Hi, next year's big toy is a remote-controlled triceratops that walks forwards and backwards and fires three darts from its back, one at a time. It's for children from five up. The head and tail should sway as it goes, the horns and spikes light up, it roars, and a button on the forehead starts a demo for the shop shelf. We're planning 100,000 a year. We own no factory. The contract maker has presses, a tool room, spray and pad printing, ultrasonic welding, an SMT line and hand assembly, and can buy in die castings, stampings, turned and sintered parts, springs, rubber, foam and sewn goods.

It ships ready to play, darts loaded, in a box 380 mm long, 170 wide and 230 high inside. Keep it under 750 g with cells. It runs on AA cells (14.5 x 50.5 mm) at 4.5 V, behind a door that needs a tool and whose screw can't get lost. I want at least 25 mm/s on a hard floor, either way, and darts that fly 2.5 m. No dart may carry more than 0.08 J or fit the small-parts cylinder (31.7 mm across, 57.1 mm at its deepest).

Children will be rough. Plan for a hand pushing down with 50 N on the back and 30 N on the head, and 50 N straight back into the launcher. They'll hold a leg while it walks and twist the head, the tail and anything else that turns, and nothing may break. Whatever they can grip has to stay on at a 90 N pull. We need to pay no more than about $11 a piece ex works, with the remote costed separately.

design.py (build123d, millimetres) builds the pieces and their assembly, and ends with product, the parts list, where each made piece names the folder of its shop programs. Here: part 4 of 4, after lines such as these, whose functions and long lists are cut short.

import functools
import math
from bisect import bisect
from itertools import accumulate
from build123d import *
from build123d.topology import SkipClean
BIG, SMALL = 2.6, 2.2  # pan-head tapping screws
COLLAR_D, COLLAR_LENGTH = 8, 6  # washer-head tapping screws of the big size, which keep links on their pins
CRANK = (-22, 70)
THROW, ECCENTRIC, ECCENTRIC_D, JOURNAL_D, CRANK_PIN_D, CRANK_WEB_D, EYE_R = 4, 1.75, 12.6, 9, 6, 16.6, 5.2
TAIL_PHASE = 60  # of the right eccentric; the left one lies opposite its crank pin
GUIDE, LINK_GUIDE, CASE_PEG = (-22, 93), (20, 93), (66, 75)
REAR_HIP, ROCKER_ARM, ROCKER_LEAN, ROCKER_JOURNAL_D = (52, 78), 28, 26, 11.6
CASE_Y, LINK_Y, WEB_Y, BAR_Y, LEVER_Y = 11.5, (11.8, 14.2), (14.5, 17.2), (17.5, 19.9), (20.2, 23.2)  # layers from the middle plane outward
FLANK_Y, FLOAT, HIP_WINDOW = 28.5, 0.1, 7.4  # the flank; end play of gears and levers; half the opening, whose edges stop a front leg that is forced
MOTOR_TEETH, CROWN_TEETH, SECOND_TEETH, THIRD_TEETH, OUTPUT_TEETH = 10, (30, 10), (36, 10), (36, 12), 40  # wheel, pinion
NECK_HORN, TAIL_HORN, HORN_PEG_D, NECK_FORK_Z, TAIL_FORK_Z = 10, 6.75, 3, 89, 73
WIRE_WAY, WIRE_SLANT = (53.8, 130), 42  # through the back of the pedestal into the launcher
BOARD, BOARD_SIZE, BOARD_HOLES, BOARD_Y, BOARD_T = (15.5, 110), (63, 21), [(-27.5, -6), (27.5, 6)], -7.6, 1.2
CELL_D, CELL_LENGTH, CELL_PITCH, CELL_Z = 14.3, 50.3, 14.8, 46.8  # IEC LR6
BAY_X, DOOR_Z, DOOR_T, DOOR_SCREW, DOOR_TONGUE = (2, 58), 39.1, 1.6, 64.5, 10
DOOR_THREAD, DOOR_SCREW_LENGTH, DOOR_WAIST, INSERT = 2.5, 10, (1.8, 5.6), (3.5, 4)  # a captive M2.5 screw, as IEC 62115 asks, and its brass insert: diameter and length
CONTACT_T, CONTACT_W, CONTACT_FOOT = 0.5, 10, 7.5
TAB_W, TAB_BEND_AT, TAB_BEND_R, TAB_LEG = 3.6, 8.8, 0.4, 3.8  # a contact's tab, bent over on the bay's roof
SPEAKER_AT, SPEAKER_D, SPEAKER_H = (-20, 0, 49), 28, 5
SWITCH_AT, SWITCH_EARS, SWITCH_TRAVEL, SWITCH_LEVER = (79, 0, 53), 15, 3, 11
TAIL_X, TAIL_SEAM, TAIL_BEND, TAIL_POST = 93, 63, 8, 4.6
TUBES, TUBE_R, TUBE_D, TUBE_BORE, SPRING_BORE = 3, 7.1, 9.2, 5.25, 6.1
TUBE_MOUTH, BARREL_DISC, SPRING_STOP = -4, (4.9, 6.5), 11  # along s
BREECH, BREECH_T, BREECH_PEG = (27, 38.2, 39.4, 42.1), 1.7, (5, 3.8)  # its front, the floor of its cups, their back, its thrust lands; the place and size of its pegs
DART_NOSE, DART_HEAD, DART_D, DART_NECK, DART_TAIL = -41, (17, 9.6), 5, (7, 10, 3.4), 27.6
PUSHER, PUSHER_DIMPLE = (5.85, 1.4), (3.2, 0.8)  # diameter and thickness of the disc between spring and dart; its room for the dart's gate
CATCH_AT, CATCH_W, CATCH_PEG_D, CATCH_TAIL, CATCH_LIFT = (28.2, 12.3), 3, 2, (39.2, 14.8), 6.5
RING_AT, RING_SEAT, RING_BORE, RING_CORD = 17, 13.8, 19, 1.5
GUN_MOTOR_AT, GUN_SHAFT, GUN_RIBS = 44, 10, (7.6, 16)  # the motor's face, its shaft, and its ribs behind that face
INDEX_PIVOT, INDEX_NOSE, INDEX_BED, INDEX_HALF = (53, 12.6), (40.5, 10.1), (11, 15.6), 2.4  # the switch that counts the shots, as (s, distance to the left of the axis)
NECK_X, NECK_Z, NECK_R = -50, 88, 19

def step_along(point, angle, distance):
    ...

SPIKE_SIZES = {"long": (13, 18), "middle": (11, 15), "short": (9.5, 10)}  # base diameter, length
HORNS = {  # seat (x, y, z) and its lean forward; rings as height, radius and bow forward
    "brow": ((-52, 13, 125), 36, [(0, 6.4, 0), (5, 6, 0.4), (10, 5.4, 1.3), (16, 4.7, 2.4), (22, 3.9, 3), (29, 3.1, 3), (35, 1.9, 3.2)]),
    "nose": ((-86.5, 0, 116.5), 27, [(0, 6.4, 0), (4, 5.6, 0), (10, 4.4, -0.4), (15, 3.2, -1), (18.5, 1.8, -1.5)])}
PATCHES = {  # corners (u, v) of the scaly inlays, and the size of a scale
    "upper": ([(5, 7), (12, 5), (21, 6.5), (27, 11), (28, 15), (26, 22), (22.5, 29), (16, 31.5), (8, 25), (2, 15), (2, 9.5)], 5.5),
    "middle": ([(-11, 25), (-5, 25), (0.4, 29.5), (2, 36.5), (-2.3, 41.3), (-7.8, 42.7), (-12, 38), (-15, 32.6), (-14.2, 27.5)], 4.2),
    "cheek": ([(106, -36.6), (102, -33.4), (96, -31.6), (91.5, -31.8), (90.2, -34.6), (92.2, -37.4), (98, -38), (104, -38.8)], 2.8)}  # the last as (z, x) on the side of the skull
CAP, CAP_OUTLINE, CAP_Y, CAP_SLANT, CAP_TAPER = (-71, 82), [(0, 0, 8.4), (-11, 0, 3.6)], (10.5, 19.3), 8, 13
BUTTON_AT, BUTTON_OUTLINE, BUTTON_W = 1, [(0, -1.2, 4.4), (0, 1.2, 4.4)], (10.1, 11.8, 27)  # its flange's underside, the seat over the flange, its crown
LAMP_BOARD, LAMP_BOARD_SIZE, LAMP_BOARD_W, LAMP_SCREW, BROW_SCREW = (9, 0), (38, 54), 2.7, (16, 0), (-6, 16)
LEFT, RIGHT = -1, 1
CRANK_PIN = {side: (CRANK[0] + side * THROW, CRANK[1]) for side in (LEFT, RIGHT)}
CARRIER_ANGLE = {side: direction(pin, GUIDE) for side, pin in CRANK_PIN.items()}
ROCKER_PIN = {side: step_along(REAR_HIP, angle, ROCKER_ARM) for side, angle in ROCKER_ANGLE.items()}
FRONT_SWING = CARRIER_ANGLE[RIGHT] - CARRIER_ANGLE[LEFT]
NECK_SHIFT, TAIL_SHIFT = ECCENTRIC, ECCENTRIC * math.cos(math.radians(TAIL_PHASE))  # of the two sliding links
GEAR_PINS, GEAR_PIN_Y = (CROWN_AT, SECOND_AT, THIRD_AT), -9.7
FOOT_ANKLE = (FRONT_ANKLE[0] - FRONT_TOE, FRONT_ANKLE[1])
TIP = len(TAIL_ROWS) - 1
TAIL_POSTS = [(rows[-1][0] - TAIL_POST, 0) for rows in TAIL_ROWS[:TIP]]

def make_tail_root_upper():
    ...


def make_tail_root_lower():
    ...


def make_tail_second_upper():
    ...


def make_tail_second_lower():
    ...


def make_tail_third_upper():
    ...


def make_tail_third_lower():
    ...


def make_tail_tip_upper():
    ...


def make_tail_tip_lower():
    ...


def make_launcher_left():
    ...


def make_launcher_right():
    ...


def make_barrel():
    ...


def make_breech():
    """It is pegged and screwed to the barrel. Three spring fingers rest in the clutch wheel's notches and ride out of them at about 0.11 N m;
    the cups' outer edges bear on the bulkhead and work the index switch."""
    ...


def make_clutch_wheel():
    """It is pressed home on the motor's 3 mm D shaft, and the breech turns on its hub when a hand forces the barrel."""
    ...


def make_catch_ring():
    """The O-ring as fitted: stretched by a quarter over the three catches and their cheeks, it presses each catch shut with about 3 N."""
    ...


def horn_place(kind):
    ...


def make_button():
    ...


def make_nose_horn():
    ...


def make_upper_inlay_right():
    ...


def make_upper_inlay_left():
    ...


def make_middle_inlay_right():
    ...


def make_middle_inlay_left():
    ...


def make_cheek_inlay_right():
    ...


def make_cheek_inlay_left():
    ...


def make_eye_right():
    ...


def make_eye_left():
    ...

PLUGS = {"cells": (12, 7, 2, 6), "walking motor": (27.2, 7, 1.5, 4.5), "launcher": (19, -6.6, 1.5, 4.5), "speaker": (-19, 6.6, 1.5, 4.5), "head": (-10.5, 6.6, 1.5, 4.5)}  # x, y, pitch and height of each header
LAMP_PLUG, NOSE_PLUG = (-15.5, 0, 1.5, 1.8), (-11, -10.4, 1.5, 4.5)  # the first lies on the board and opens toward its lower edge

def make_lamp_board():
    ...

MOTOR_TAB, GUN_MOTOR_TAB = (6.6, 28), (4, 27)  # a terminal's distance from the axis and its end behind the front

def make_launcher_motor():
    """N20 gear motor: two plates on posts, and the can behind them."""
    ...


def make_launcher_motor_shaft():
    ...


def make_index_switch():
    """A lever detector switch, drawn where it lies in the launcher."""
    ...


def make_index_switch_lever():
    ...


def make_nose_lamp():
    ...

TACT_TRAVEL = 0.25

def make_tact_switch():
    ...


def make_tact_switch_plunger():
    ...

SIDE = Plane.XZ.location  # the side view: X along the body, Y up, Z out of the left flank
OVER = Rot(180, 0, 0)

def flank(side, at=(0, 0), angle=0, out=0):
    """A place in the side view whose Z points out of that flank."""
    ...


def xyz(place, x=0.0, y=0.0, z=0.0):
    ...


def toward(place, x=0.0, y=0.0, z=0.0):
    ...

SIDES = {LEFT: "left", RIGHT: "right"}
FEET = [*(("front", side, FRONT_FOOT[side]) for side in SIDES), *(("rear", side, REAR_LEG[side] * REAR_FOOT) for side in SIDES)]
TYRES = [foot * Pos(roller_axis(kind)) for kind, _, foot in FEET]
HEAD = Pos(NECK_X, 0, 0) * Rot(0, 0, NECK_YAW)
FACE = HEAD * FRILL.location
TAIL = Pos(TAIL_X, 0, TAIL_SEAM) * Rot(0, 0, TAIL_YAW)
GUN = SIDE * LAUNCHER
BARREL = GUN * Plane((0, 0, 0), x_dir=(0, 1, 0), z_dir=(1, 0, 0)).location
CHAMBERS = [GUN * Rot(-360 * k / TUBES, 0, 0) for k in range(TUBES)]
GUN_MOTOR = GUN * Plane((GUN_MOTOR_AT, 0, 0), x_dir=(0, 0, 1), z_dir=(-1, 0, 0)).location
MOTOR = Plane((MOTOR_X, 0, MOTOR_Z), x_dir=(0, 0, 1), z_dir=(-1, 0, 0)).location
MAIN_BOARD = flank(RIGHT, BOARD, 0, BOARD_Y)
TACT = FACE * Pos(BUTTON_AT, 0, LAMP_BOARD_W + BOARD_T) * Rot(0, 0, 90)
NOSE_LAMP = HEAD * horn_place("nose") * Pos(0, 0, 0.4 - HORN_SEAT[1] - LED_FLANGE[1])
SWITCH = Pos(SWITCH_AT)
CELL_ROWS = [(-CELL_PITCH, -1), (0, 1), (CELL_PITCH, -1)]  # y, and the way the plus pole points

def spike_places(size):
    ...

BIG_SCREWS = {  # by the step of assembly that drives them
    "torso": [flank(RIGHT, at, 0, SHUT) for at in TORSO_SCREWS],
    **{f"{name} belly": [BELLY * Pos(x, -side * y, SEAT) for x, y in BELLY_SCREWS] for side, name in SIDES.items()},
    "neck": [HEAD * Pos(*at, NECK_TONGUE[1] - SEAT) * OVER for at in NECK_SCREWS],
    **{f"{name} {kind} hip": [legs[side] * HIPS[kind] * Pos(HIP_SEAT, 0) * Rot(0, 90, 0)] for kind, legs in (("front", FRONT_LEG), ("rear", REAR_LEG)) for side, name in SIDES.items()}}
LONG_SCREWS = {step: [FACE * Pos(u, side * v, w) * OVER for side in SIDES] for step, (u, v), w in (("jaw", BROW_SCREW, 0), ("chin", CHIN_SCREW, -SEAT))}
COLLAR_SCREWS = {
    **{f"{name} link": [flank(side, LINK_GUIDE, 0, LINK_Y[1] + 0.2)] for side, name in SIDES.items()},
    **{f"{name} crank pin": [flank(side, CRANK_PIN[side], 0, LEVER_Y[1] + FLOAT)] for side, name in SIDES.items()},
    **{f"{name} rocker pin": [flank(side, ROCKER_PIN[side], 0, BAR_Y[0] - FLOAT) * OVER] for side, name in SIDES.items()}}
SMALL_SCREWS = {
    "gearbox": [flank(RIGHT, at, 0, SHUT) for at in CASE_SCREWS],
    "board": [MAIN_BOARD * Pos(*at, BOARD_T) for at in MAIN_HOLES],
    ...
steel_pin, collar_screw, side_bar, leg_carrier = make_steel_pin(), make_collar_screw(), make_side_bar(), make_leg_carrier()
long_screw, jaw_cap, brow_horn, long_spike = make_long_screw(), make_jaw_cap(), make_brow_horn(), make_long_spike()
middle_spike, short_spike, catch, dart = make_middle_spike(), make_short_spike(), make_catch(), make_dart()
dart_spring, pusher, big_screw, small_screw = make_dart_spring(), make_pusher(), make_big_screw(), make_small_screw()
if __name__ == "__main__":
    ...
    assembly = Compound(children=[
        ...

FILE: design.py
        *[HEAD * flank(side, CAP, CAP_SLANT, CAP_Y[0]) * jaw_cap for side in SIDES],  # Jaw cap
        FACE * make_upper_inlay_left(),  # Upper inlay left-1
        FACE * make_upper_inlay_right(),  # Upper inlay right-1
        FACE * make_middle_inlay_left(),  # Middle inlay left-1
        FACE * make_middle_inlay_right(),  # Middle inlay right-1
        FACE * make_cheek_inlay_left(),  # Cheek inlay left-1
        FACE * make_cheek_inlay_right(),  # Cheek inlay right-1
        FACE * make_eye_left(),  # Eye left-1
        FACE * make_eye_right(),  # Eye right-1
        *[HEAD * Pos(0, (side - 1) * HORNS["brow"][0][1]) * horn_place("brow") * brow_horn for side in SIDES],  # Brow horn
        HEAD * horn_place("nose") * make_nose_horn(),  # Nose horn-1
        NOSE_LAMP * make_nose_lamp(),  # Nose lamp-1
        *[place * long_spike for place in spike_places("long")],  # Long spike
        *[place * middle_spike for place in spike_places("middle")],  # Middle spike
        *[place * short_spike for place in spike_places("short")],  # Short spike
        FACE * Pos(BUTTON_AT, 0) * make_button(),  # Button-1
        FACE * Pos(*LAMP_BOARD, LAMP_BOARD_W) * make_lamp_board(),  # Lamp board-1
        TACT * make_tact_switch(),  # Tact switch-1
        TACT * make_tact_switch_plunger(),  # Tact switch plunger-1
        TAIL * make_tail_root_upper(),  # Tail root upper-1
        TAIL * OVER * make_tail_root_lower(),  # Tail root lower-1
        TAIL * make_tail_second_upper(),  # Tail second upper-1
        TAIL * OVER * make_tail_second_lower(),  # Tail second lower-1
        TAIL * make_tail_third_upper(),  # Tail third upper-1
        TAIL * OVER * make_tail_third_lower(),  # Tail third lower-1
        TAIL * make_tail_tip_upper(),  # Tail tip upper-1
        TAIL * OVER * make_tail_tip_lower(),  # Tail tip lower-1
        GUN * make_launcher_left(),  # Launcher left-1
        GUN * make_launcher_right(),  # Launcher right-1
        GUN_MOTOR * make_launcher_motor(),  # Launcher motor-1
        GUN_MOTOR * make_launcher_motor_shaft(),  # Launcher motor shaft-1
        GUN * make_index_switch(),  # Index switch-1
        GUN * make_index_switch_lever(),  # Index switch lever-1
        BARREL * make_clutch_wheel(),  # Clutch wheel-1
        BARREL * make_barrel(),  # Barrel-1
        BARREL * make_breech(),  # Breech-1
        BARREL * Pos(0, 0, RING_AT) * make_catch_ring(),  # Catch ring-1
        *[place * catch for place in CHAMBERS],  # Catch
        *[place * Pos(0, TUBE_R) * dart for place in CHAMBERS],  # Dart
        *[place * Pos(DART_TAIL, TUBE_R) * Rot(0, 90, 0) * pusher for place in CHAMBERS],  # Pusher
        *[place * Pos(DART_TAIL + PUSHER[1], TUBE_R) * Rot(0, 90, 0) * dart_spring for place in CHAMBERS],  # Dart spring
        *[place * big_screw for places in BIG_SCREWS.values() for place in places],  # Big screw
        *[place * small_screw for places in SMALL_SCREWS.values() for place in places],  # Small screw
        *[place * long_screw for places in LONG_SCREWS.values() for place in places],  # Long screw
        *[place * collar_screw for places in COLLAR_SCREWS.values() for place in places],  # Collar screw
    ])

    CREAM, GREY, TEAL, RED, GREEN, WHITE = "#ece8d6 plastic", "#4a4c50 plastic", "#35a9ba plastic", "#e8281a plastic", "#a9e6a4 plastic", "white plastic"
    LEG_SHELLS = [f"{end} {side} leg {half}" for end in ("Front", "Rear") for side in SIDES.values() for half in ("outer", "inner")]
    TAIL_LINKS = ["root", "second", "third", "tip"]
    INLAYS = [f"{name.capitalize()} inlay {side}" for name in PATCHES for side in SIDES.values()]
    MADE = [  # material, finish, pieces
        ("ABS", CREAM, ["Torso left", "Torso right", "Face shell", "Frill back", "Jaw", "Launcher left", "Launcher right", "Front foot left", "Front foot right", *LEG_SHELLS, *(f"Tail {name} upper" for name in TAIL_LINKS)]),
        ("ABS", GREY, ["Belly", "Battery door", "Claws", *(f"Tail {name} lower" for name in TAIL_LINKS)]),
        ("ABS", TEAL, ["Front knee cap", "Rear knee cap", "Jaw cap", "Button"]),
        ("ABS", RED, ["Tongue", "Barrel", "Breech"]),
        ("ABS", GREEN, INLAYS),
        ("ABS", "black plastic", ["Eye left", "Eye right"]),
        ("PA6", "black plastic", ["Gearbox left", "Gearbox right"]),
        ("PC", "clear", ["Brow horn", "Nose horn", "Long spike", "Middle spike", "Short spike"]),
        ("PP", RED, ["Dart"]),
        ("TPE", "black rubber", ["Tyre"]),
        ("acetal (POM)", WHITE, ["Motor pinion", "Crown gear", "Second gear", "Third gear", "Output gear", "Clutch disc", "Left crank", "Right crank", "Neck link", "Tail link", "Side bar", "Leg carrier", "Hip rocker", "Neck pivot", "Catch", "Pusher", "Clutch wheel"]),
        ("acetal (POM)", GREY, ["Roller"]),
        ("spring steel", "steel", ["Clutch spring", "Dart spring"]),
        ("spring steel", "nickel", ["Cell spring"]),
        ("mild steel S235", "steel", ["Crankshaft"]),
        ("brass C260", "nickel", ["End contact", "Bridge contact"]),
        ("FR4", "green", ["Main board", "Lamp board"])]
    MOTOR_NAME, GUN_MOTOR_NAME = "small brushed DC motor 130, 6 V, 12500 rpm, knurled shaft", "micro metal gear motor N20, 6 V, 30 rpm"
    SWITCH_NAME, TACT_NAME = "panel slide switch with ears and an 11 mm lever, 50 V, 1 A", "tactile switch 6 x 6 x 5, surface mount, 1.6 N"
    INDEX_NAME = "lever detector switch, normally open, 0.3 N"
    unit = lambda name, material, finish, grams: {"bought": name, "material": material, "finish": finish, "grams": grams}
    thread = lambda d, pitch, start, end: {"male": True, "d": d, "pitch": pitch, "from": [0, 0, start], "to": [0, 0, end]}
    BOUGHT = {
        "Big screw": {"bought": "TAPPING 2.6x8"}, "Small screw": {"bought": "TAPPING 2.2x6.5"}, "Long screw": {"bought": "TAPPING 2.2x9.5"}, "Steel pin": {"bought": "ISO2338 2x20"},
        "Collar screw": {"bought": f"washer-head tapping screw {BIG} x {COLLAR_LENGTH}, flange {COLLAR_D}", "material": "steel", "finish": "zinc steel", "grams": 0.6, "threads": [thread(BIG, -0.9, 0, -COLLAR_LENGTH)]},
        "Door screw": {"bought": "captive pan-head screw M2.5 x 10 with a waisted shank", "material": "steel", "finish": "zinc steel", "grams": 0.5, "threads": [thread(DOOR_THREAD, 0.45, -DOOR_WAIST[1], -DOOR_SCREW_LENGTH)]},
        "Door insert": {"bought": "INSERT M2.5x4"}, "Nose lamp": {"bought": "LED 5", "finish": "clear"},
        "Cell": {"bought": "CELL AA", "grams": 23}, "Catch ring": unit(f"rubber ring {RING_BORE} x {RING_CORD}, EPDM 70 Shore A", "rubber EPDM", "black rubber", 0.14),
        "Walking motor": unit(MOTOR_NAME, "steel", "zinc steel", 16.6), "Walking motor shaft": unit(MOTOR_NAME, "steel", "steel", 0.3),
        "Launcher motor": unit(GUN_MOTOR_NAME, "steel", "zinc steel", 8.5), "Launcher motor shaft": unit(GUN_MOTOR_NAME, "steel", "steel", 1.5),
        "Speaker": unit("mylar loudspeaker, 28 mm, 16 ohm, 0.5 W", "steel", "zinc steel", 5.5),
        "Power switch": unit(SWITCH_NAME, "steel", "zinc steel", 1), "Power switch lever": unit(SWITCH_NAME, "PA6", "black plastic", 0.1),
        "Index switch": unit(INDEX_NAME, "PA6", "black plastic", 0.3), "Index switch lever": unit(INDEX_NAME, "PA6", "black plastic", 0.05),
        "Tact switch": unit(TACT_NAME, "PA6", "black plastic", 0.2), "Tact switch plunger": unit(TACT_NAME, "PA6", "black plastic", 0.03)}

    def first(*names):
        return [f"{name}-1" for name in names]

    def copies(name, *numbers):
        return [f"{name}-{number}" for number in numbers]

    def screws(*steps):
        numbered = [(step, f"{name}-{k}") for name, table in (("Big screw", BIG_SCREWS), ("Small screw", SMALL_SCREWS), ("Long screw", LONG_SCREWS), ("Collar screw", COLLAR_SCREWS)) for k, step in enumerate((step for step, places in table.items() for _ in places), 1)]
        return [copy for step, copy in numbered if step in steps]

    def hinge(name, on, moves, at, axis, **more):
        return {"name": name, "type": "hinge", "on": on, "moves": moves, "at": at, "axis": axis, **more}

    def slide(name, on, moves, at, axis, **more):
        return {**hinge(name, on, moves, at, axis, **more), "type": "slide"}

    def put(names, way=None, travel=40, **more):
        return {"put": [names] if isinstance(names, str) else names, **({"from": way, "travel": travel} if way else {}), **more}

    def group(name, *steps):
        return {"group": name, "steps": list(steps)}

    def back(way):
        return [-value for value in way]

    ACROSS, ALONG, RISE, FROM_RIGHT = [0, -1, 0], [1, 0, 0], [0, 0, 1], [0, 1, 0]
    AHEAD, OUT_OF_FACE = toward(GUN, -1), toward(FACE, 0, 0, 1)
    SPIKE_COPIES = [copy for size in SPIKE_SIZES for copy in copies(f"{size.capitalize()} spike", *range(1, len(spike_places(size)) + 1))]
    EYES = ["Eye left", "Eye right"]
    bodies = {
        "torso": first("Torso left"),
        "crank": first("Left crank", "Right crank", "Crankshaft", "Output gear", "Clutch disc", "Clutch spring") + screws("left crank pin", "right crank pin"),  # the output gear turns on the shaft when the clutch slips
        "third gear": first("Third gear"), "second gear": first("Second gear"), "crown gear": first("Crown gear"), "rotor": first("Walking motor shaft", "Motor pinion"),
        "neck link": first("Neck link"), "tail link": first("Tail link"),  # their arms bend when a hand forces head or tail
        "head": [*first("Neck pivot", "Face shell", "Frill back", "Jaw", "Tongue", "Nose horn", "Nose lamp", "Lamp board", "Tact switch", *INLAYS, *EYES), *copies("Jaw cap", 1, 2), *copies("Brow horn", 1, 2), *SPIKE_COPIES, *screws("neck", "frill", "lamp board", "jaw", "chin")],
        "button": first("Button", "Tact switch plunger"), "switch lever": first("Power switch lever"),
        **{f"tail {name}": [*first(f"Tail {name} upper", f"Tail {name} lower"), *screws(f"tail {k}")] for k, name in enumerate(TAIL_LINKS)},
        "index lever": first("Index switch lever"),
        "barrel": [*first("Barrel", "Breech", "Catch ring", "Clutch wheel", "Launcher motor shaft"), *copies("Dart spring", 1, 2, 3), *screws("breech")]}  # the breech turns on the clutch wheel when it slips
    joins = [
        ["Motor pinion-1", "Walking motor shaft-1", "press"], ["Left crank-1", "Crankshaft-1", "press"], ["Right crank-1", "Crankshaft-1", "press"],
        ["Clutch wheel-1", "Launcher motor shaft-1", "press"], ["Index switch-1", "Launcher left-1", "glue"], ["Tail tip upper-1", "Tail tip lower-1", "glue"], ["Speaker-1", "Belly-1", "glue"],
        ["Tongue-1", "Jaw-1", "glue"], ["Nose lamp-1", "Nose horn-1", "glue"], ["Tact switch-1", "Lamp board-1", "solder"],
        *([copy, "Face shell-1", "glue"] for copy in [*first("Nose horn", *INLAYS, *EYES), *copies("Brow horn", 1, 2), *copies("Jaw cap", 1, 2)]),
        ["Cell spring-1", "Bridge contact-2", "solder"], ["Cell spring-2", "Bridge contact-1", "solder"], ["Cell spring-3", "End contact-2", "solder"],
        *([copy, "Belly-1", "stake"] for copy in [*copies("End contact", 1, 2), *copies("Bridge contact", 1, 2)])]
    joints = [
        hinge("crank", "torso", "crank", xyz(SIDE, *CRANK), ACROSS),
        *(hinge(name, "torso", name, xyz(SIDE, *at), ACROSS) for name, at in zip(("crown gear", "second gear", "third gear"), GEAR_PINS)),
        hinge("rotor", "torso", "rotor", xyz(MOTOR), ALONG),
        slide("neck link", "torso", "neck link", xyz(flank(LEFT, GUIDE, 0, 13)), ALONG, range=[-ECCENTRIC - NECK_SHIFT, ECCENTRIC - NECK_SHIFT]),
        slide("tail link", "torso", "tail link", xyz(flank(RIGHT, GUIDE, 0, 13)), ALONG, range=[-ECCENTRIC - TAIL_SHIFT, ECCENTRIC - TAIL_SHIFT]),
        hinge("neck", "torso", "head", xyz(HEAD, 0, 0, NECK_Z), RISE), hinge("tail root", "torso", "tail root", xyz(TAIL), RISE),
        *(hinge(f"tail {name}", f"tail {before}", f"tail {name}", xyz(TAIL, *at), RISE, range=[-TAIL_BEND, TAIL_BEND]) for before, name, at in zip(TAIL_LINKS, TAIL_LINKS[1:], TAIL_POSTS)),
        hinge("barrel", "torso", "barrel", xyz(GUN), back(AHEAD)),
        hinge("index", "torso", "index lever", xyz(GUN, INDEX_PIVOT[0], 0, INDEX_PIVOT[1]), toward(GUN, 0, 1), range=[0, 7], holds_by=first("Index switch", "Index switch lever")),
        slide("button", "head", "button", xyz(TACT), back(OUT_OF_FACE), range=[0, TACT_TRAVEL], holds_by=first("Tact switch", "Tact switch plunger")),
        slide("power", "torso", "switch lever", xyz(SWITCH), ACROSS, range=[0, SWITCH_TRAVEL], holds_by=first("Power switch", "Power switch lever"))]
    stops = [{"joint": f"tail {name}", "at": way * TAIL_BEND, "between": first(f"Tail {name} upper", f"Tail {before} upper")} for before, name in zip(TAIL_LINKS, TAIL_LINKS[1:]) for way in (1, -1)]
    loops = [
        *({"type": "slot", "between": [name, "crank"], "at": xyz(flank(side, step_along(CRANK, phase, ECCENTRIC), 0, 13)), "axis": ACROSS, "along": RISE} for name, side, phase in (("neck link", LEFT, 0), ("tail link", RIGHT, TAIL_PHASE))),
        {"type": "slot", "between": ["neck link", "head"], "at": xyz(HEAD, 0, -NECK_HORN, NECK_FORK_Z), "axis": RISE, "along": ACROSS},
        {"type": "slot", "between": ["tail link", "tail root"], "at": xyz(TAIL, 0, TAIL_HORN, TAIL_FORK_Z - TAIL_SEAM), "axis": RISE, "along": ACROSS}]
    couples = [
        {"follows": "third gear", "drive": "crank", "ratio": -OUTPUT_TEETH / THIRD_TEETH[1], "between": first("Third gear", "Output gear")},
        {"follows": "second gear", "drive": "third gear", "ratio": -THIRD_TEETH[0] / SECOND_TEETH[1], "between": first("Second gear", "Third gear")},
        {"follows": "crown gear", "drive": "second gear", "ratio": -SECOND_TEETH[0] / CROWN_TEETH[1], "between": first("Crown gear", "Second gear")},
        {"follows": "rotor", "drive": "crown gear", "ratio": -CROWN_TEETH[0] / MOTOR_TEETH, "between": first("Motor pinion", "Crown gear")}]
    followers, springs, bends, legs, linkage = [{"joint": "index", "between": first("Index switch lever", "Breech"), "toward": -1}], [], [], [], {}

    for n, (kind, side, foot) in enumerate(FEET, 1):
        name, k, inward, title = f"{SIDES[side]} {kind}", 1 + (side == RIGHT), [0, -side, 0], f"{kind.capitalize()} {SIDES[side]} leg"
        outer, inner = first(f"{title} outer", f"{title} inner")
        caps, tyre, toes = copies(f"{kind.capitalize()} knee cap", 2 * k - 1, 2 * k), f"Tyre-{n}", f"Claws-{n}"
        bodies[f"{name} leg"] = [outer, inner, *caps, *screws(f"{name} leg", f"{name} hip")]
        joins += [[cap, half, "glue"] for cap, half in zip(caps, (outer, inner)[::-side])]
        crank_pin = xyz(flank(side, CRANK_PIN[side], 0, LEVER_Y[0]))
        if kind == "front":
            shoe = [f"Front foot left-{k}", f"Front foot right-{k}"]
            bodies[f"{name} leg"].append(f"Leg carrier-{k}")
            bodies[f"{name} foot"] = [*shoe, toes, tyre, *screws(f"{name} foot")]
            joins += [[tyre, half, "press"] for half in shoe]
            joints += [hinge(f"{name} hip", "crank", f"{name} leg", crank_pin, ACROSS), hinge(f"{name} ankle", f"{name} leg", f"{name} foot", xyz(foot, *FOOT_ANKLE), ACROSS, range=sorted([0, side * FRONT_SWING]), holds_by="load", lifted=True)]  # the floor keeps the sole level while the leg swings
            stops += [{"joint": f"{name} ankle", "at": at, "between": [shoe[side == RIGHT], outer]} for at in (0, side * FRONT_SWING)]
            loops.append({"type": "slot", "between": [f"{name} leg", "torso"], "at": xyz(flank(side, GUIDE, 0, LEVER_Y[0])), "axis": ACROSS, "along": toward(flank(side, GUIDE, CARRIER_ANGLE[side]), 1)})
            filling = [group(f"{name} foot", put(shoe[0]), *(put(copy, FROM_RIGHT) for copy in (tyre, toes, shoe[1], *screws(f"{name} foot")))), put(f"@{name} foot", inward)]
        else:
            pin, wheel, bar, rocker = f"Steel pin-{len(GEAR_PINS) + k}", f"Roller-{k}", f"{SIDES[side]} bar", f"Hip rocker-{k}"
            bodies[f"{name} leg"] += [rocker, toes, pin, *screws(f"{SIDES[side]} rocker pin")]
            bodies |= {bar: [f"Side bar-{k}"], f"{name} roller": [wheel, tyre]}
            joins.append([tyre, wheel, "press"])
            joints += [hinge(bar, "crank", bar, crank_pin, ACROSS), hinge(f"{name} hip", "torso", f"{name} leg", xyz(flank(side, REAR_HIP, 0, FLANK_Y)), ACROSS),
                       hinge(f"{name} roller", f"{name} leg", f"{name} roller", xyz(TYRES[n - 1]), ACROSS)]
            loops.append({"between": [bar, f"{name} leg"], "at": xyz(flank(side, ROCKER_PIN[side], 0, BAR_Y[1])), "axis": ACROSS})
            filling = [put(pin, inward), group(f"{name} roller", put(wheel), put(tyre, ACROSS)), put(f"@{name} roller", inward), put(toes, inward)]
            linkage[side] = [group(bar, put(rocker), put(f"Side bar-{k}", inward), put(screws(f"{SIDES[side]} rocker pin"), inward)),
                             *(put(copy, back(inward)) for copy in (f"@{bar}", f"Leg carrier-{k}", *screws(f"{SIDES[side]} crank pin")))]
        legs += [group(f"{name} leg", put(outer), *filling, put(inner, inward), put(screws(f"{name} leg"), inward), put(caps[0], ACROSS), put(caps[1], FROM_RIGHT)),
                 put(f"@{name} leg", back(inward)), put(screws(f"{name} hip"), toward(BIG_SCREWS[f"{name} hip"][0], 0, 0, 1), 25)]

    CAM_ANGLES = [90, 210, 330]  # how far the barrel turns until each catch is on the cam
    for n, (chamber, fired) in enumerate(zip(CHAMBERS, CAM_ANGLES), 1):
        bodies |= {f"catch {n}": [f"Catch-{n}"], f"dart {n}": [f"Dart-{n}"], f"pusher {n}": [f"Pusher-{n}"]}
        joints += [hinge(f"catch {n}", "barrel", f"catch {n}", xyz(chamber, *CATCH_AT), toward(chamber, 0, 0, -1), range=[0, CATCH_LIFT + 1]),
                   slide(f"dart {n}", "barrel", f"dart {n}", xyz(chamber, 0, TUBE_R), AHEAD, range=[0, DART_TAIL - TUBE_MOUTH], comes_out=True, after={"barrel": fired}, holds_by=[f"Catch-{n}", f"Dart-{n}"]),
                   slide(f"pusher {n}", "barrel", f"pusher {n}", xyz(chamber, DART_TAIL, TUBE_R), AHEAD, range=[0, DART_TAIL - SPRING_STOP])]
        stops.append({"joint": f"catch {n}", "at": 0, "between": [f"Catch-{n}", "Barrel-1"]})
        followers += [{"joint": f"catch {n}", "between": [f"Catch-{n}", "Launcher left-1", f"Dart-{n}"], "toward": -1}, {"joint": f"pusher {n}", "between": [f"Pusher-{n}", f"Dart-{n}", "Barrel-1"], "toward": 1}]
        springs.append({"copy": f"Dart spring-{n}", "from": ["barrel", xyz(chamber, BREECH[1], TUBE_R)], "to": [f"pusher {n}", xyz(chamber, DART_TAIL + PUSHER[1], TUBE_R)]})
        bends.append(["Catch ring-1", f"Catch-{n}"])

    gearbox = group(  # gears and clutch are greased before it is closed
        "gearbox", put("Gearbox left-1"), put("Neck link-1", ACROSS), group("crankshaft", put("Left crank-1"), put("Crankshaft-1", FROM_RIGHT)), put("@crankshaft", ACROSS), put(copies("Steel pin", 1, 2, 3), FROM_RIGHT),
        put("Crown gear-1", FROM_RIGHT), group("motor", put(first("Walking motor", "Walking motor shaft")), put("Motor pinion-1", back(ALONG))), put("@motor", FROM_RIGHT),
        *(put(copy, FROM_RIGHT) for copy in first("Clutch disc", "Output gear", "Clutch spring", "Third gear", "Second gear", "Gearbox right")), put(screws("gearbox"), FROM_RIGHT), put("Tail link-1", FROM_RIGHT), put("Right crank-1", FROM_RIGHT),
        *(put(screws(f"{name} link"), [0, side, 0]) for side, name in SIDES.items()), *linkage[LEFT])
    tail = group("tail", put("Tail tip upper-1"), put("Tail tip lower-1", back(RISE)), *(step for k in reversed(range(TIP)) for step in (
        put(f"Tail {TAIL_LINKS[k]} upper-1", RISE), put(f"Tail {TAIL_LINKS[k]} lower-1", back(RISE)), put(screws(f"tail {k}"), back(RISE)))))
    launcher = group(
        "launcher", put("Launcher left-1"), put(first("Index switch", "Index switch lever"), FROM_RIGHT),
        group("barrel", put("Barrel-1"), *(put(f"Catch-{n}", toward(chamber, 0, 1), 15) for n, chamber in enumerate(CHAMBERS, 1)), put("Catch ring-1", in_place="opened"),
              put(copies("Pusher", 1, 2, 3), back(AHEAD)), put(copies("Dart spring", 1, 2, 3), back(AHEAD)), put("Breech-1", back(AHEAD)), put(screws("breech"), back(AHEAD)),
              group("barrel drive", put(first("Launcher motor", "Launcher motor shaft")), put("Clutch wheel-1", AHEAD)), put("@barrel drive", back(AHEAD))),
        put("@barrel", FROM_RIGHT), put("Launcher right-1", FROM_RIGHT), put(screws("launcher"), FROM_RIGHT))
    belly = group(
        "belly", put("Belly-1"), put("Door insert-1", RISE), put("Speaker-1", RISE), put(first("Power switch", "Power switch lever"), RISE), put(screws("switch"), RISE),
        *(step for k, (name, spring) in enumerate((("Bridge contact-1", 2), ("Bridge contact-2", 1), ("End contact-2", 3))) for step in (
            group(f"contact {spring}", put(name), put(f"Cell spring-{spring}", [CELL_ROWS[spring - 1][1], 0, 0])), put(f"@contact {spring}", back(RISE)))), put("End contact-1", back(RISE)))
    head = group(
        "head", put("Face shell-1"), put(first(*INLAYS[:4]), OUT_OF_FACE), *(put(first(f"Cheek inlay {name}", f"Eye {name}"), toward(HEAD, 0, side), 8) for side, name in SIDES.items()),
        put(copies("Brow horn", 1, 2), toward(HEAD * horn_place("brow"), 0, 0, 1)),
        group("nose", put("Nose horn-1"), put("Nose lamp-1", toward(NOSE_LAMP, 0, 0, -1))), put("@nose", toward(NOSE_LAMP, 0, 0, 1)), put("Button-1", back(OUT_OF_FACE)),
        group("lamp board", put("Lamp board-1"), put(first("Tact switch", "Tact switch plunger"), OUT_OF_FACE)), put("@lamp board", back(OUT_OF_FACE)), put(screws("lamp board"), back(OUT_OF_FACE)),
        group("jaw", put("Jaw-1"), put("Tongue-1", RISE)), put("@jaw", back(OUT_OF_FACE), 70), put(screws("jaw"), back(OUT_OF_FACE)),
        put(SPIKE_COPIES, back(OUT_OF_FACE)), put("Frill back-1", back(OUT_OF_FACE)), put(screws("frill", "chin"), back(OUT_OF_FACE)), *(put(f"Jaw cap-{k}", toward(HEAD, 0, side)) for k, side in enumerate(SIDES, 1)))
    order = [  # all five leads are plugged into the main board while the right half is off; the head's hangs out of the neck until the head comes
        put("Torso left-1"), tail, put("@tail", FROM_RIGHT, 60), gearbox, put("@gearbox", FROM_RIGHT, 60), put("Neck pivot-1", FROM_RIGHT), put("Main board-1", FROM_RIGHT), put(screws("board"), FROM_RIGHT),
        launcher, put("@launcher", FROM_RIGHT, 60), *linkage[RIGHT], belly, put("@belly", back(RISE), 90), put(screws("left belly"), back(RISE), 70),
        put("Torso right-1", FROM_RIGHT, 60), put(screws("torso"), FROM_RIGHT, 70), put(screws("right belly"), back(RISE), 70), *legs, head, put("@head", toward(HEAD, -1), 130), put(screws("neck"), back(RISE)),
        put(copies("Dart", 1, 2, 3), AHEAD, 45),  # each lifts its catch by the ramp and compresses its spring in the closed tube
        *(put(f"Cell-{k}", back(RISE)) for k in (1, 2, 3)), put("Battery door-1", path=[[0, 0, -0.01], [3, 0, 0], [0, 0, -30]]), put("Door screw-1", back(RISE))]

    def wire(colour, *points, d=1):
        """A lead through these points, which lie on the torso unless a body is named."""
        stations = [point if isinstance(point[0], str) else ("torso", point) for point in points]
        ways = [(Vector(*stations[min(k + 1, len(stations) - 1)][1]) - Vector(*stations[max(k - 1, 0)][1])).normalized() for k in range(len(stations))]
        return {"d": d, "finish": f"{colour} plastic", "through": [[body, list(at), [round(value, 3) for value in way]] for (body, at), way in zip(stations, ways)]}

    def plug(name, pin):
        x, y, pitch, high = PLUGS[name]
        return [xyz(MAIN_BOARD, x + pin * pitch / 2, y, BOARD_T + z) for z in (0.3, high + 2)]

    def tab(end, y):
        x, z = BAY_X[end] + (1 - 2 * end) * TAB_LEG, CELL_Z + TAB_BEND_AT + TAB_BEND_R + CONTACT_T
        return [(x, y, z), (x + 0.8, y, z + 2.5)]

    def terminal(y):
        return [xyz(SWITCH, 0, y, 11), xyz(SWITCH, 0, y, 7.5)]

    def pedestal_way(across, y):
        """Two points in the hole between pedestal and launcher."""
        return [(x, y, z) for x, z in (step_along(step_along(WIRE_WAY, WIRE_SLANT, run), WIRE_SLANT + 90, across) for run in (-4, 4))]

    def on_lamp_board(header, u, v, w):
        return "head", xyz(FACE, LAMP_BOARD[0] + header[0] + u, header[1] + v, LAMP_BOARD_W + BOARD_T + w)

    # Supply: three AA cells, 4.5 V, 0.8 A in use and 1.5 A with both motors stalled, through the slide switch, a resettable fuse and a polarity guard to the main board, which makes 3.3 V, 30 mA for controller and receiver.
    # Walking motor: 0.75 A stalled, either way from a bridge of AO3400A and AO3401A. Launcher motor: 0.3 A stalled, from an AO3400A; the index switch, on a controller input in the same plug, stops it after each shot.
    # Speaker: 0.28 A in pulses, from an AO3400A that the voice chip switches. Lamps: 18 LEDs, 0.16 A from another AO3400A; they and the forehead button, on a controller input, have four leads through the neck,
    # with a loop in the skull so that they can be plugged in before the head goes on. The slide switch cuts all.
    cables = [
        wire("red", *tab(0, -CELL_PITCH), (14, -15, 61), (60, -14, 62), (73, -7, 63), (77.5, -3.6, 64.5), xyz(SWITCH, 0, -3.6, 7.5)),
        wire("red", *plug("cells", -1), (31, 6, 102), (44, 6, 100), (62, 3, 95.5), (73, 0, 85), (78, 0, 72), *terminal(0)),
        wire("black", *plug("cells", 1), (33, 5, 104), (45, 7.5, 102), (63, 5, 97), (74, 5, 84), (74, 8, 68), (65, 13, 63), *tab(1, CELL_PITCH)[::-1]),
        wire("yellow", *plug("walking motor", -1), (45.5, 2, 101), (50.5, -0.7, 98), (53.8, -0.7, 93.5), (54.2, -0.7, 88), xyz(MOTOR, MOTOR_TAB[0], 0, 0.5 - MOTOR_TAB[1])),
        wire("blue", *plug("walking motor", 1), (47, 2.2, 102.5), (52, 1, 99.5), (55, 0.7, 94.5), (55.2, 0.7, 87), (55, 0.7, 76), xyz(MOTOR, -MOTOR_TAB[0], 0, 0.5 - MOTOR_TAB[1])),
        *(wire(colour, *plug("launcher", side - 3), (37.5, 3 + side, 121.5), (45, 0.8 * side, 124), *pedestal_way(-0.7, 0.8 * side), xyz(GUN, 69.8, -6, -2.5 * side), xyz(GUN, GUN_MOTOR_AT + GUN_MOTOR_TAB[1] - 0.5, 0, -side * GUN_MOTOR_TAB[0]))
          for side, colour in ((LEFT, "orange"), (RIGHT, "brown"))),
        *(wire("violet", *plug("launcher", side + 3), (39, 3 + side, 123.5), (44.5, 0.8 * side, 125.8), *pedestal_way(0.7, 0.8 * side), xyz(GUN, 64.5, -7.5, 5 - side), xyz(GUN, 65.5, side - 4, 9.5), xyz(GUN, GUN_MOTOR_AT + GUN_RIBS[1] + 3.5, 1.3 * side, INDEX_BED[0] + 1), d=0.8)
          for side in SIDES),
        *(wire("white", *plug("speaker", side), (-10, 2 + side, 101.5), (-29, side, 100.6), (-37, side, 94), (-39.5, side, 78), (-38, 2 * side, 61), (-31, 3 * side, 56), xyz(Pos(SPEAKER_AT), -9, 3 * side, 3.1)) for side in SIDES),
        *(wire(colour, *plug("head", pin), *((x, y - 0.45 * pin, z) for x, y, z in ((-1, 6.5, 102), (-13, 7.5, 100.8), (-29, 7.5, 100.6), (-39, 7.5, 93), (-50, 7.8, 89))),
               *(("head", xyz(HEAD, x, y - 0.45 * pin, z)) for x, y, z in ((-12, 5, 89), (-23, 5, 89.5), (-42, 6, 93), (-55, 6, 101), (-52, 4, 110), (-41, 2, 107), (-33, 0.5, 98.5))),
               *(on_lamp_board(LAMP_PLUG, u, -pin * LAMP_PLUG[2] / 2, LAMP_PLUG[3]) for u in (-8, -2)), d=0.8)
          for pin, colour in zip((-3, -1, 1, 3), ("red", "black", "green", "grey"))),
        *(wire(colour, *(on_lamp_board(NOSE_PLUG, side * NOSE_PLUG[2] / 2 - u, v, w) for u, v, w in ((0, 0, 0.3), (0.3, 0, 6), (7, 4, 13))), *(("head", xyz(HEAD, x, -5 + 0.5 * side, z)) for x, z in ((-50, 107), (-70, 103))),
               *(("head", xyz(NOSE_LAMP, 1.25 * side, 0, z)) for z in (-7, -3.5)), d=0.8) for side, colour in ((LEFT, "red"), (RIGHT, "grey")))]

    product = {
        "name": "Remote-controlled walking triceratops with dart launcher",
        "yearly": 100000,
        "pieces": {**{name: {"folder": name.lower().replace(" ", "_"), "material": material, "finish": finish, **({"set": True} if name.endswith("contact") else {})} for material, finish, names in MADE for name in names}, **BOUGHT},
        "bodies": bodies, "joins": joins, "joints": joints, "stops": stops, "loops": loops, "couples": couples, "followers": followers, "springs": springs, "bends": bends,
        "cables": cables,
        "drives": [  # a slip clutch sets each peak
            {"joint": "crank", "by": first("Walking motor", "Walking motor shaft"), "rated": 0.06, "peak": 0.11, "speed": 420},
            {"joint": "barrel", "by": first("Launcher motor", "Launcher motor shaft"), "rated": 0.1, "peak": 0.11, "speed": 135}],
        "order": order,
        "show": [
            {"move": {"power": SWITCH_TRAVEL, "button": TACT_TRAVEL}, "seconds": 0.3}, {"light": True, "move": {"button": 0}, "seconds": 0.3},
            *({"move": {"crank": 180 * k, **{f"{name} front ankle": side * FRONT_SWING * (k % 2) for side, name in SIDES.items()}, **{f"tail {name}": TAIL_BEND * (-1) ** (k + 1) for name in TAIL_LINKS[1:]}}, "seconds": 0.5, "steady": True} for k in (1, 2, 3, 4, 3, 2)),
            *(step for n, fired in enumerate(CAM_ANGLES, 1) for step in ({"move": {"barrel": fired}, "seconds": 0.7}, {"move": {f"dart {n}": DART_TAIL - TUBE_MOUTH}, "seconds": 0.1}))],
        "spec": {
            "grams": 645,
            "volts": 4.5,
            "loads": [  # a child's hand
                {"on": "Torso left-1", "newtons": 50, "way": back(RISE)}, {"on": "Face shell-1", "newtons": 30, "way": back(RISE)}, {"on": "Barrel-1", "newtons": 50, "way": back(AHEAD)}]},
    }
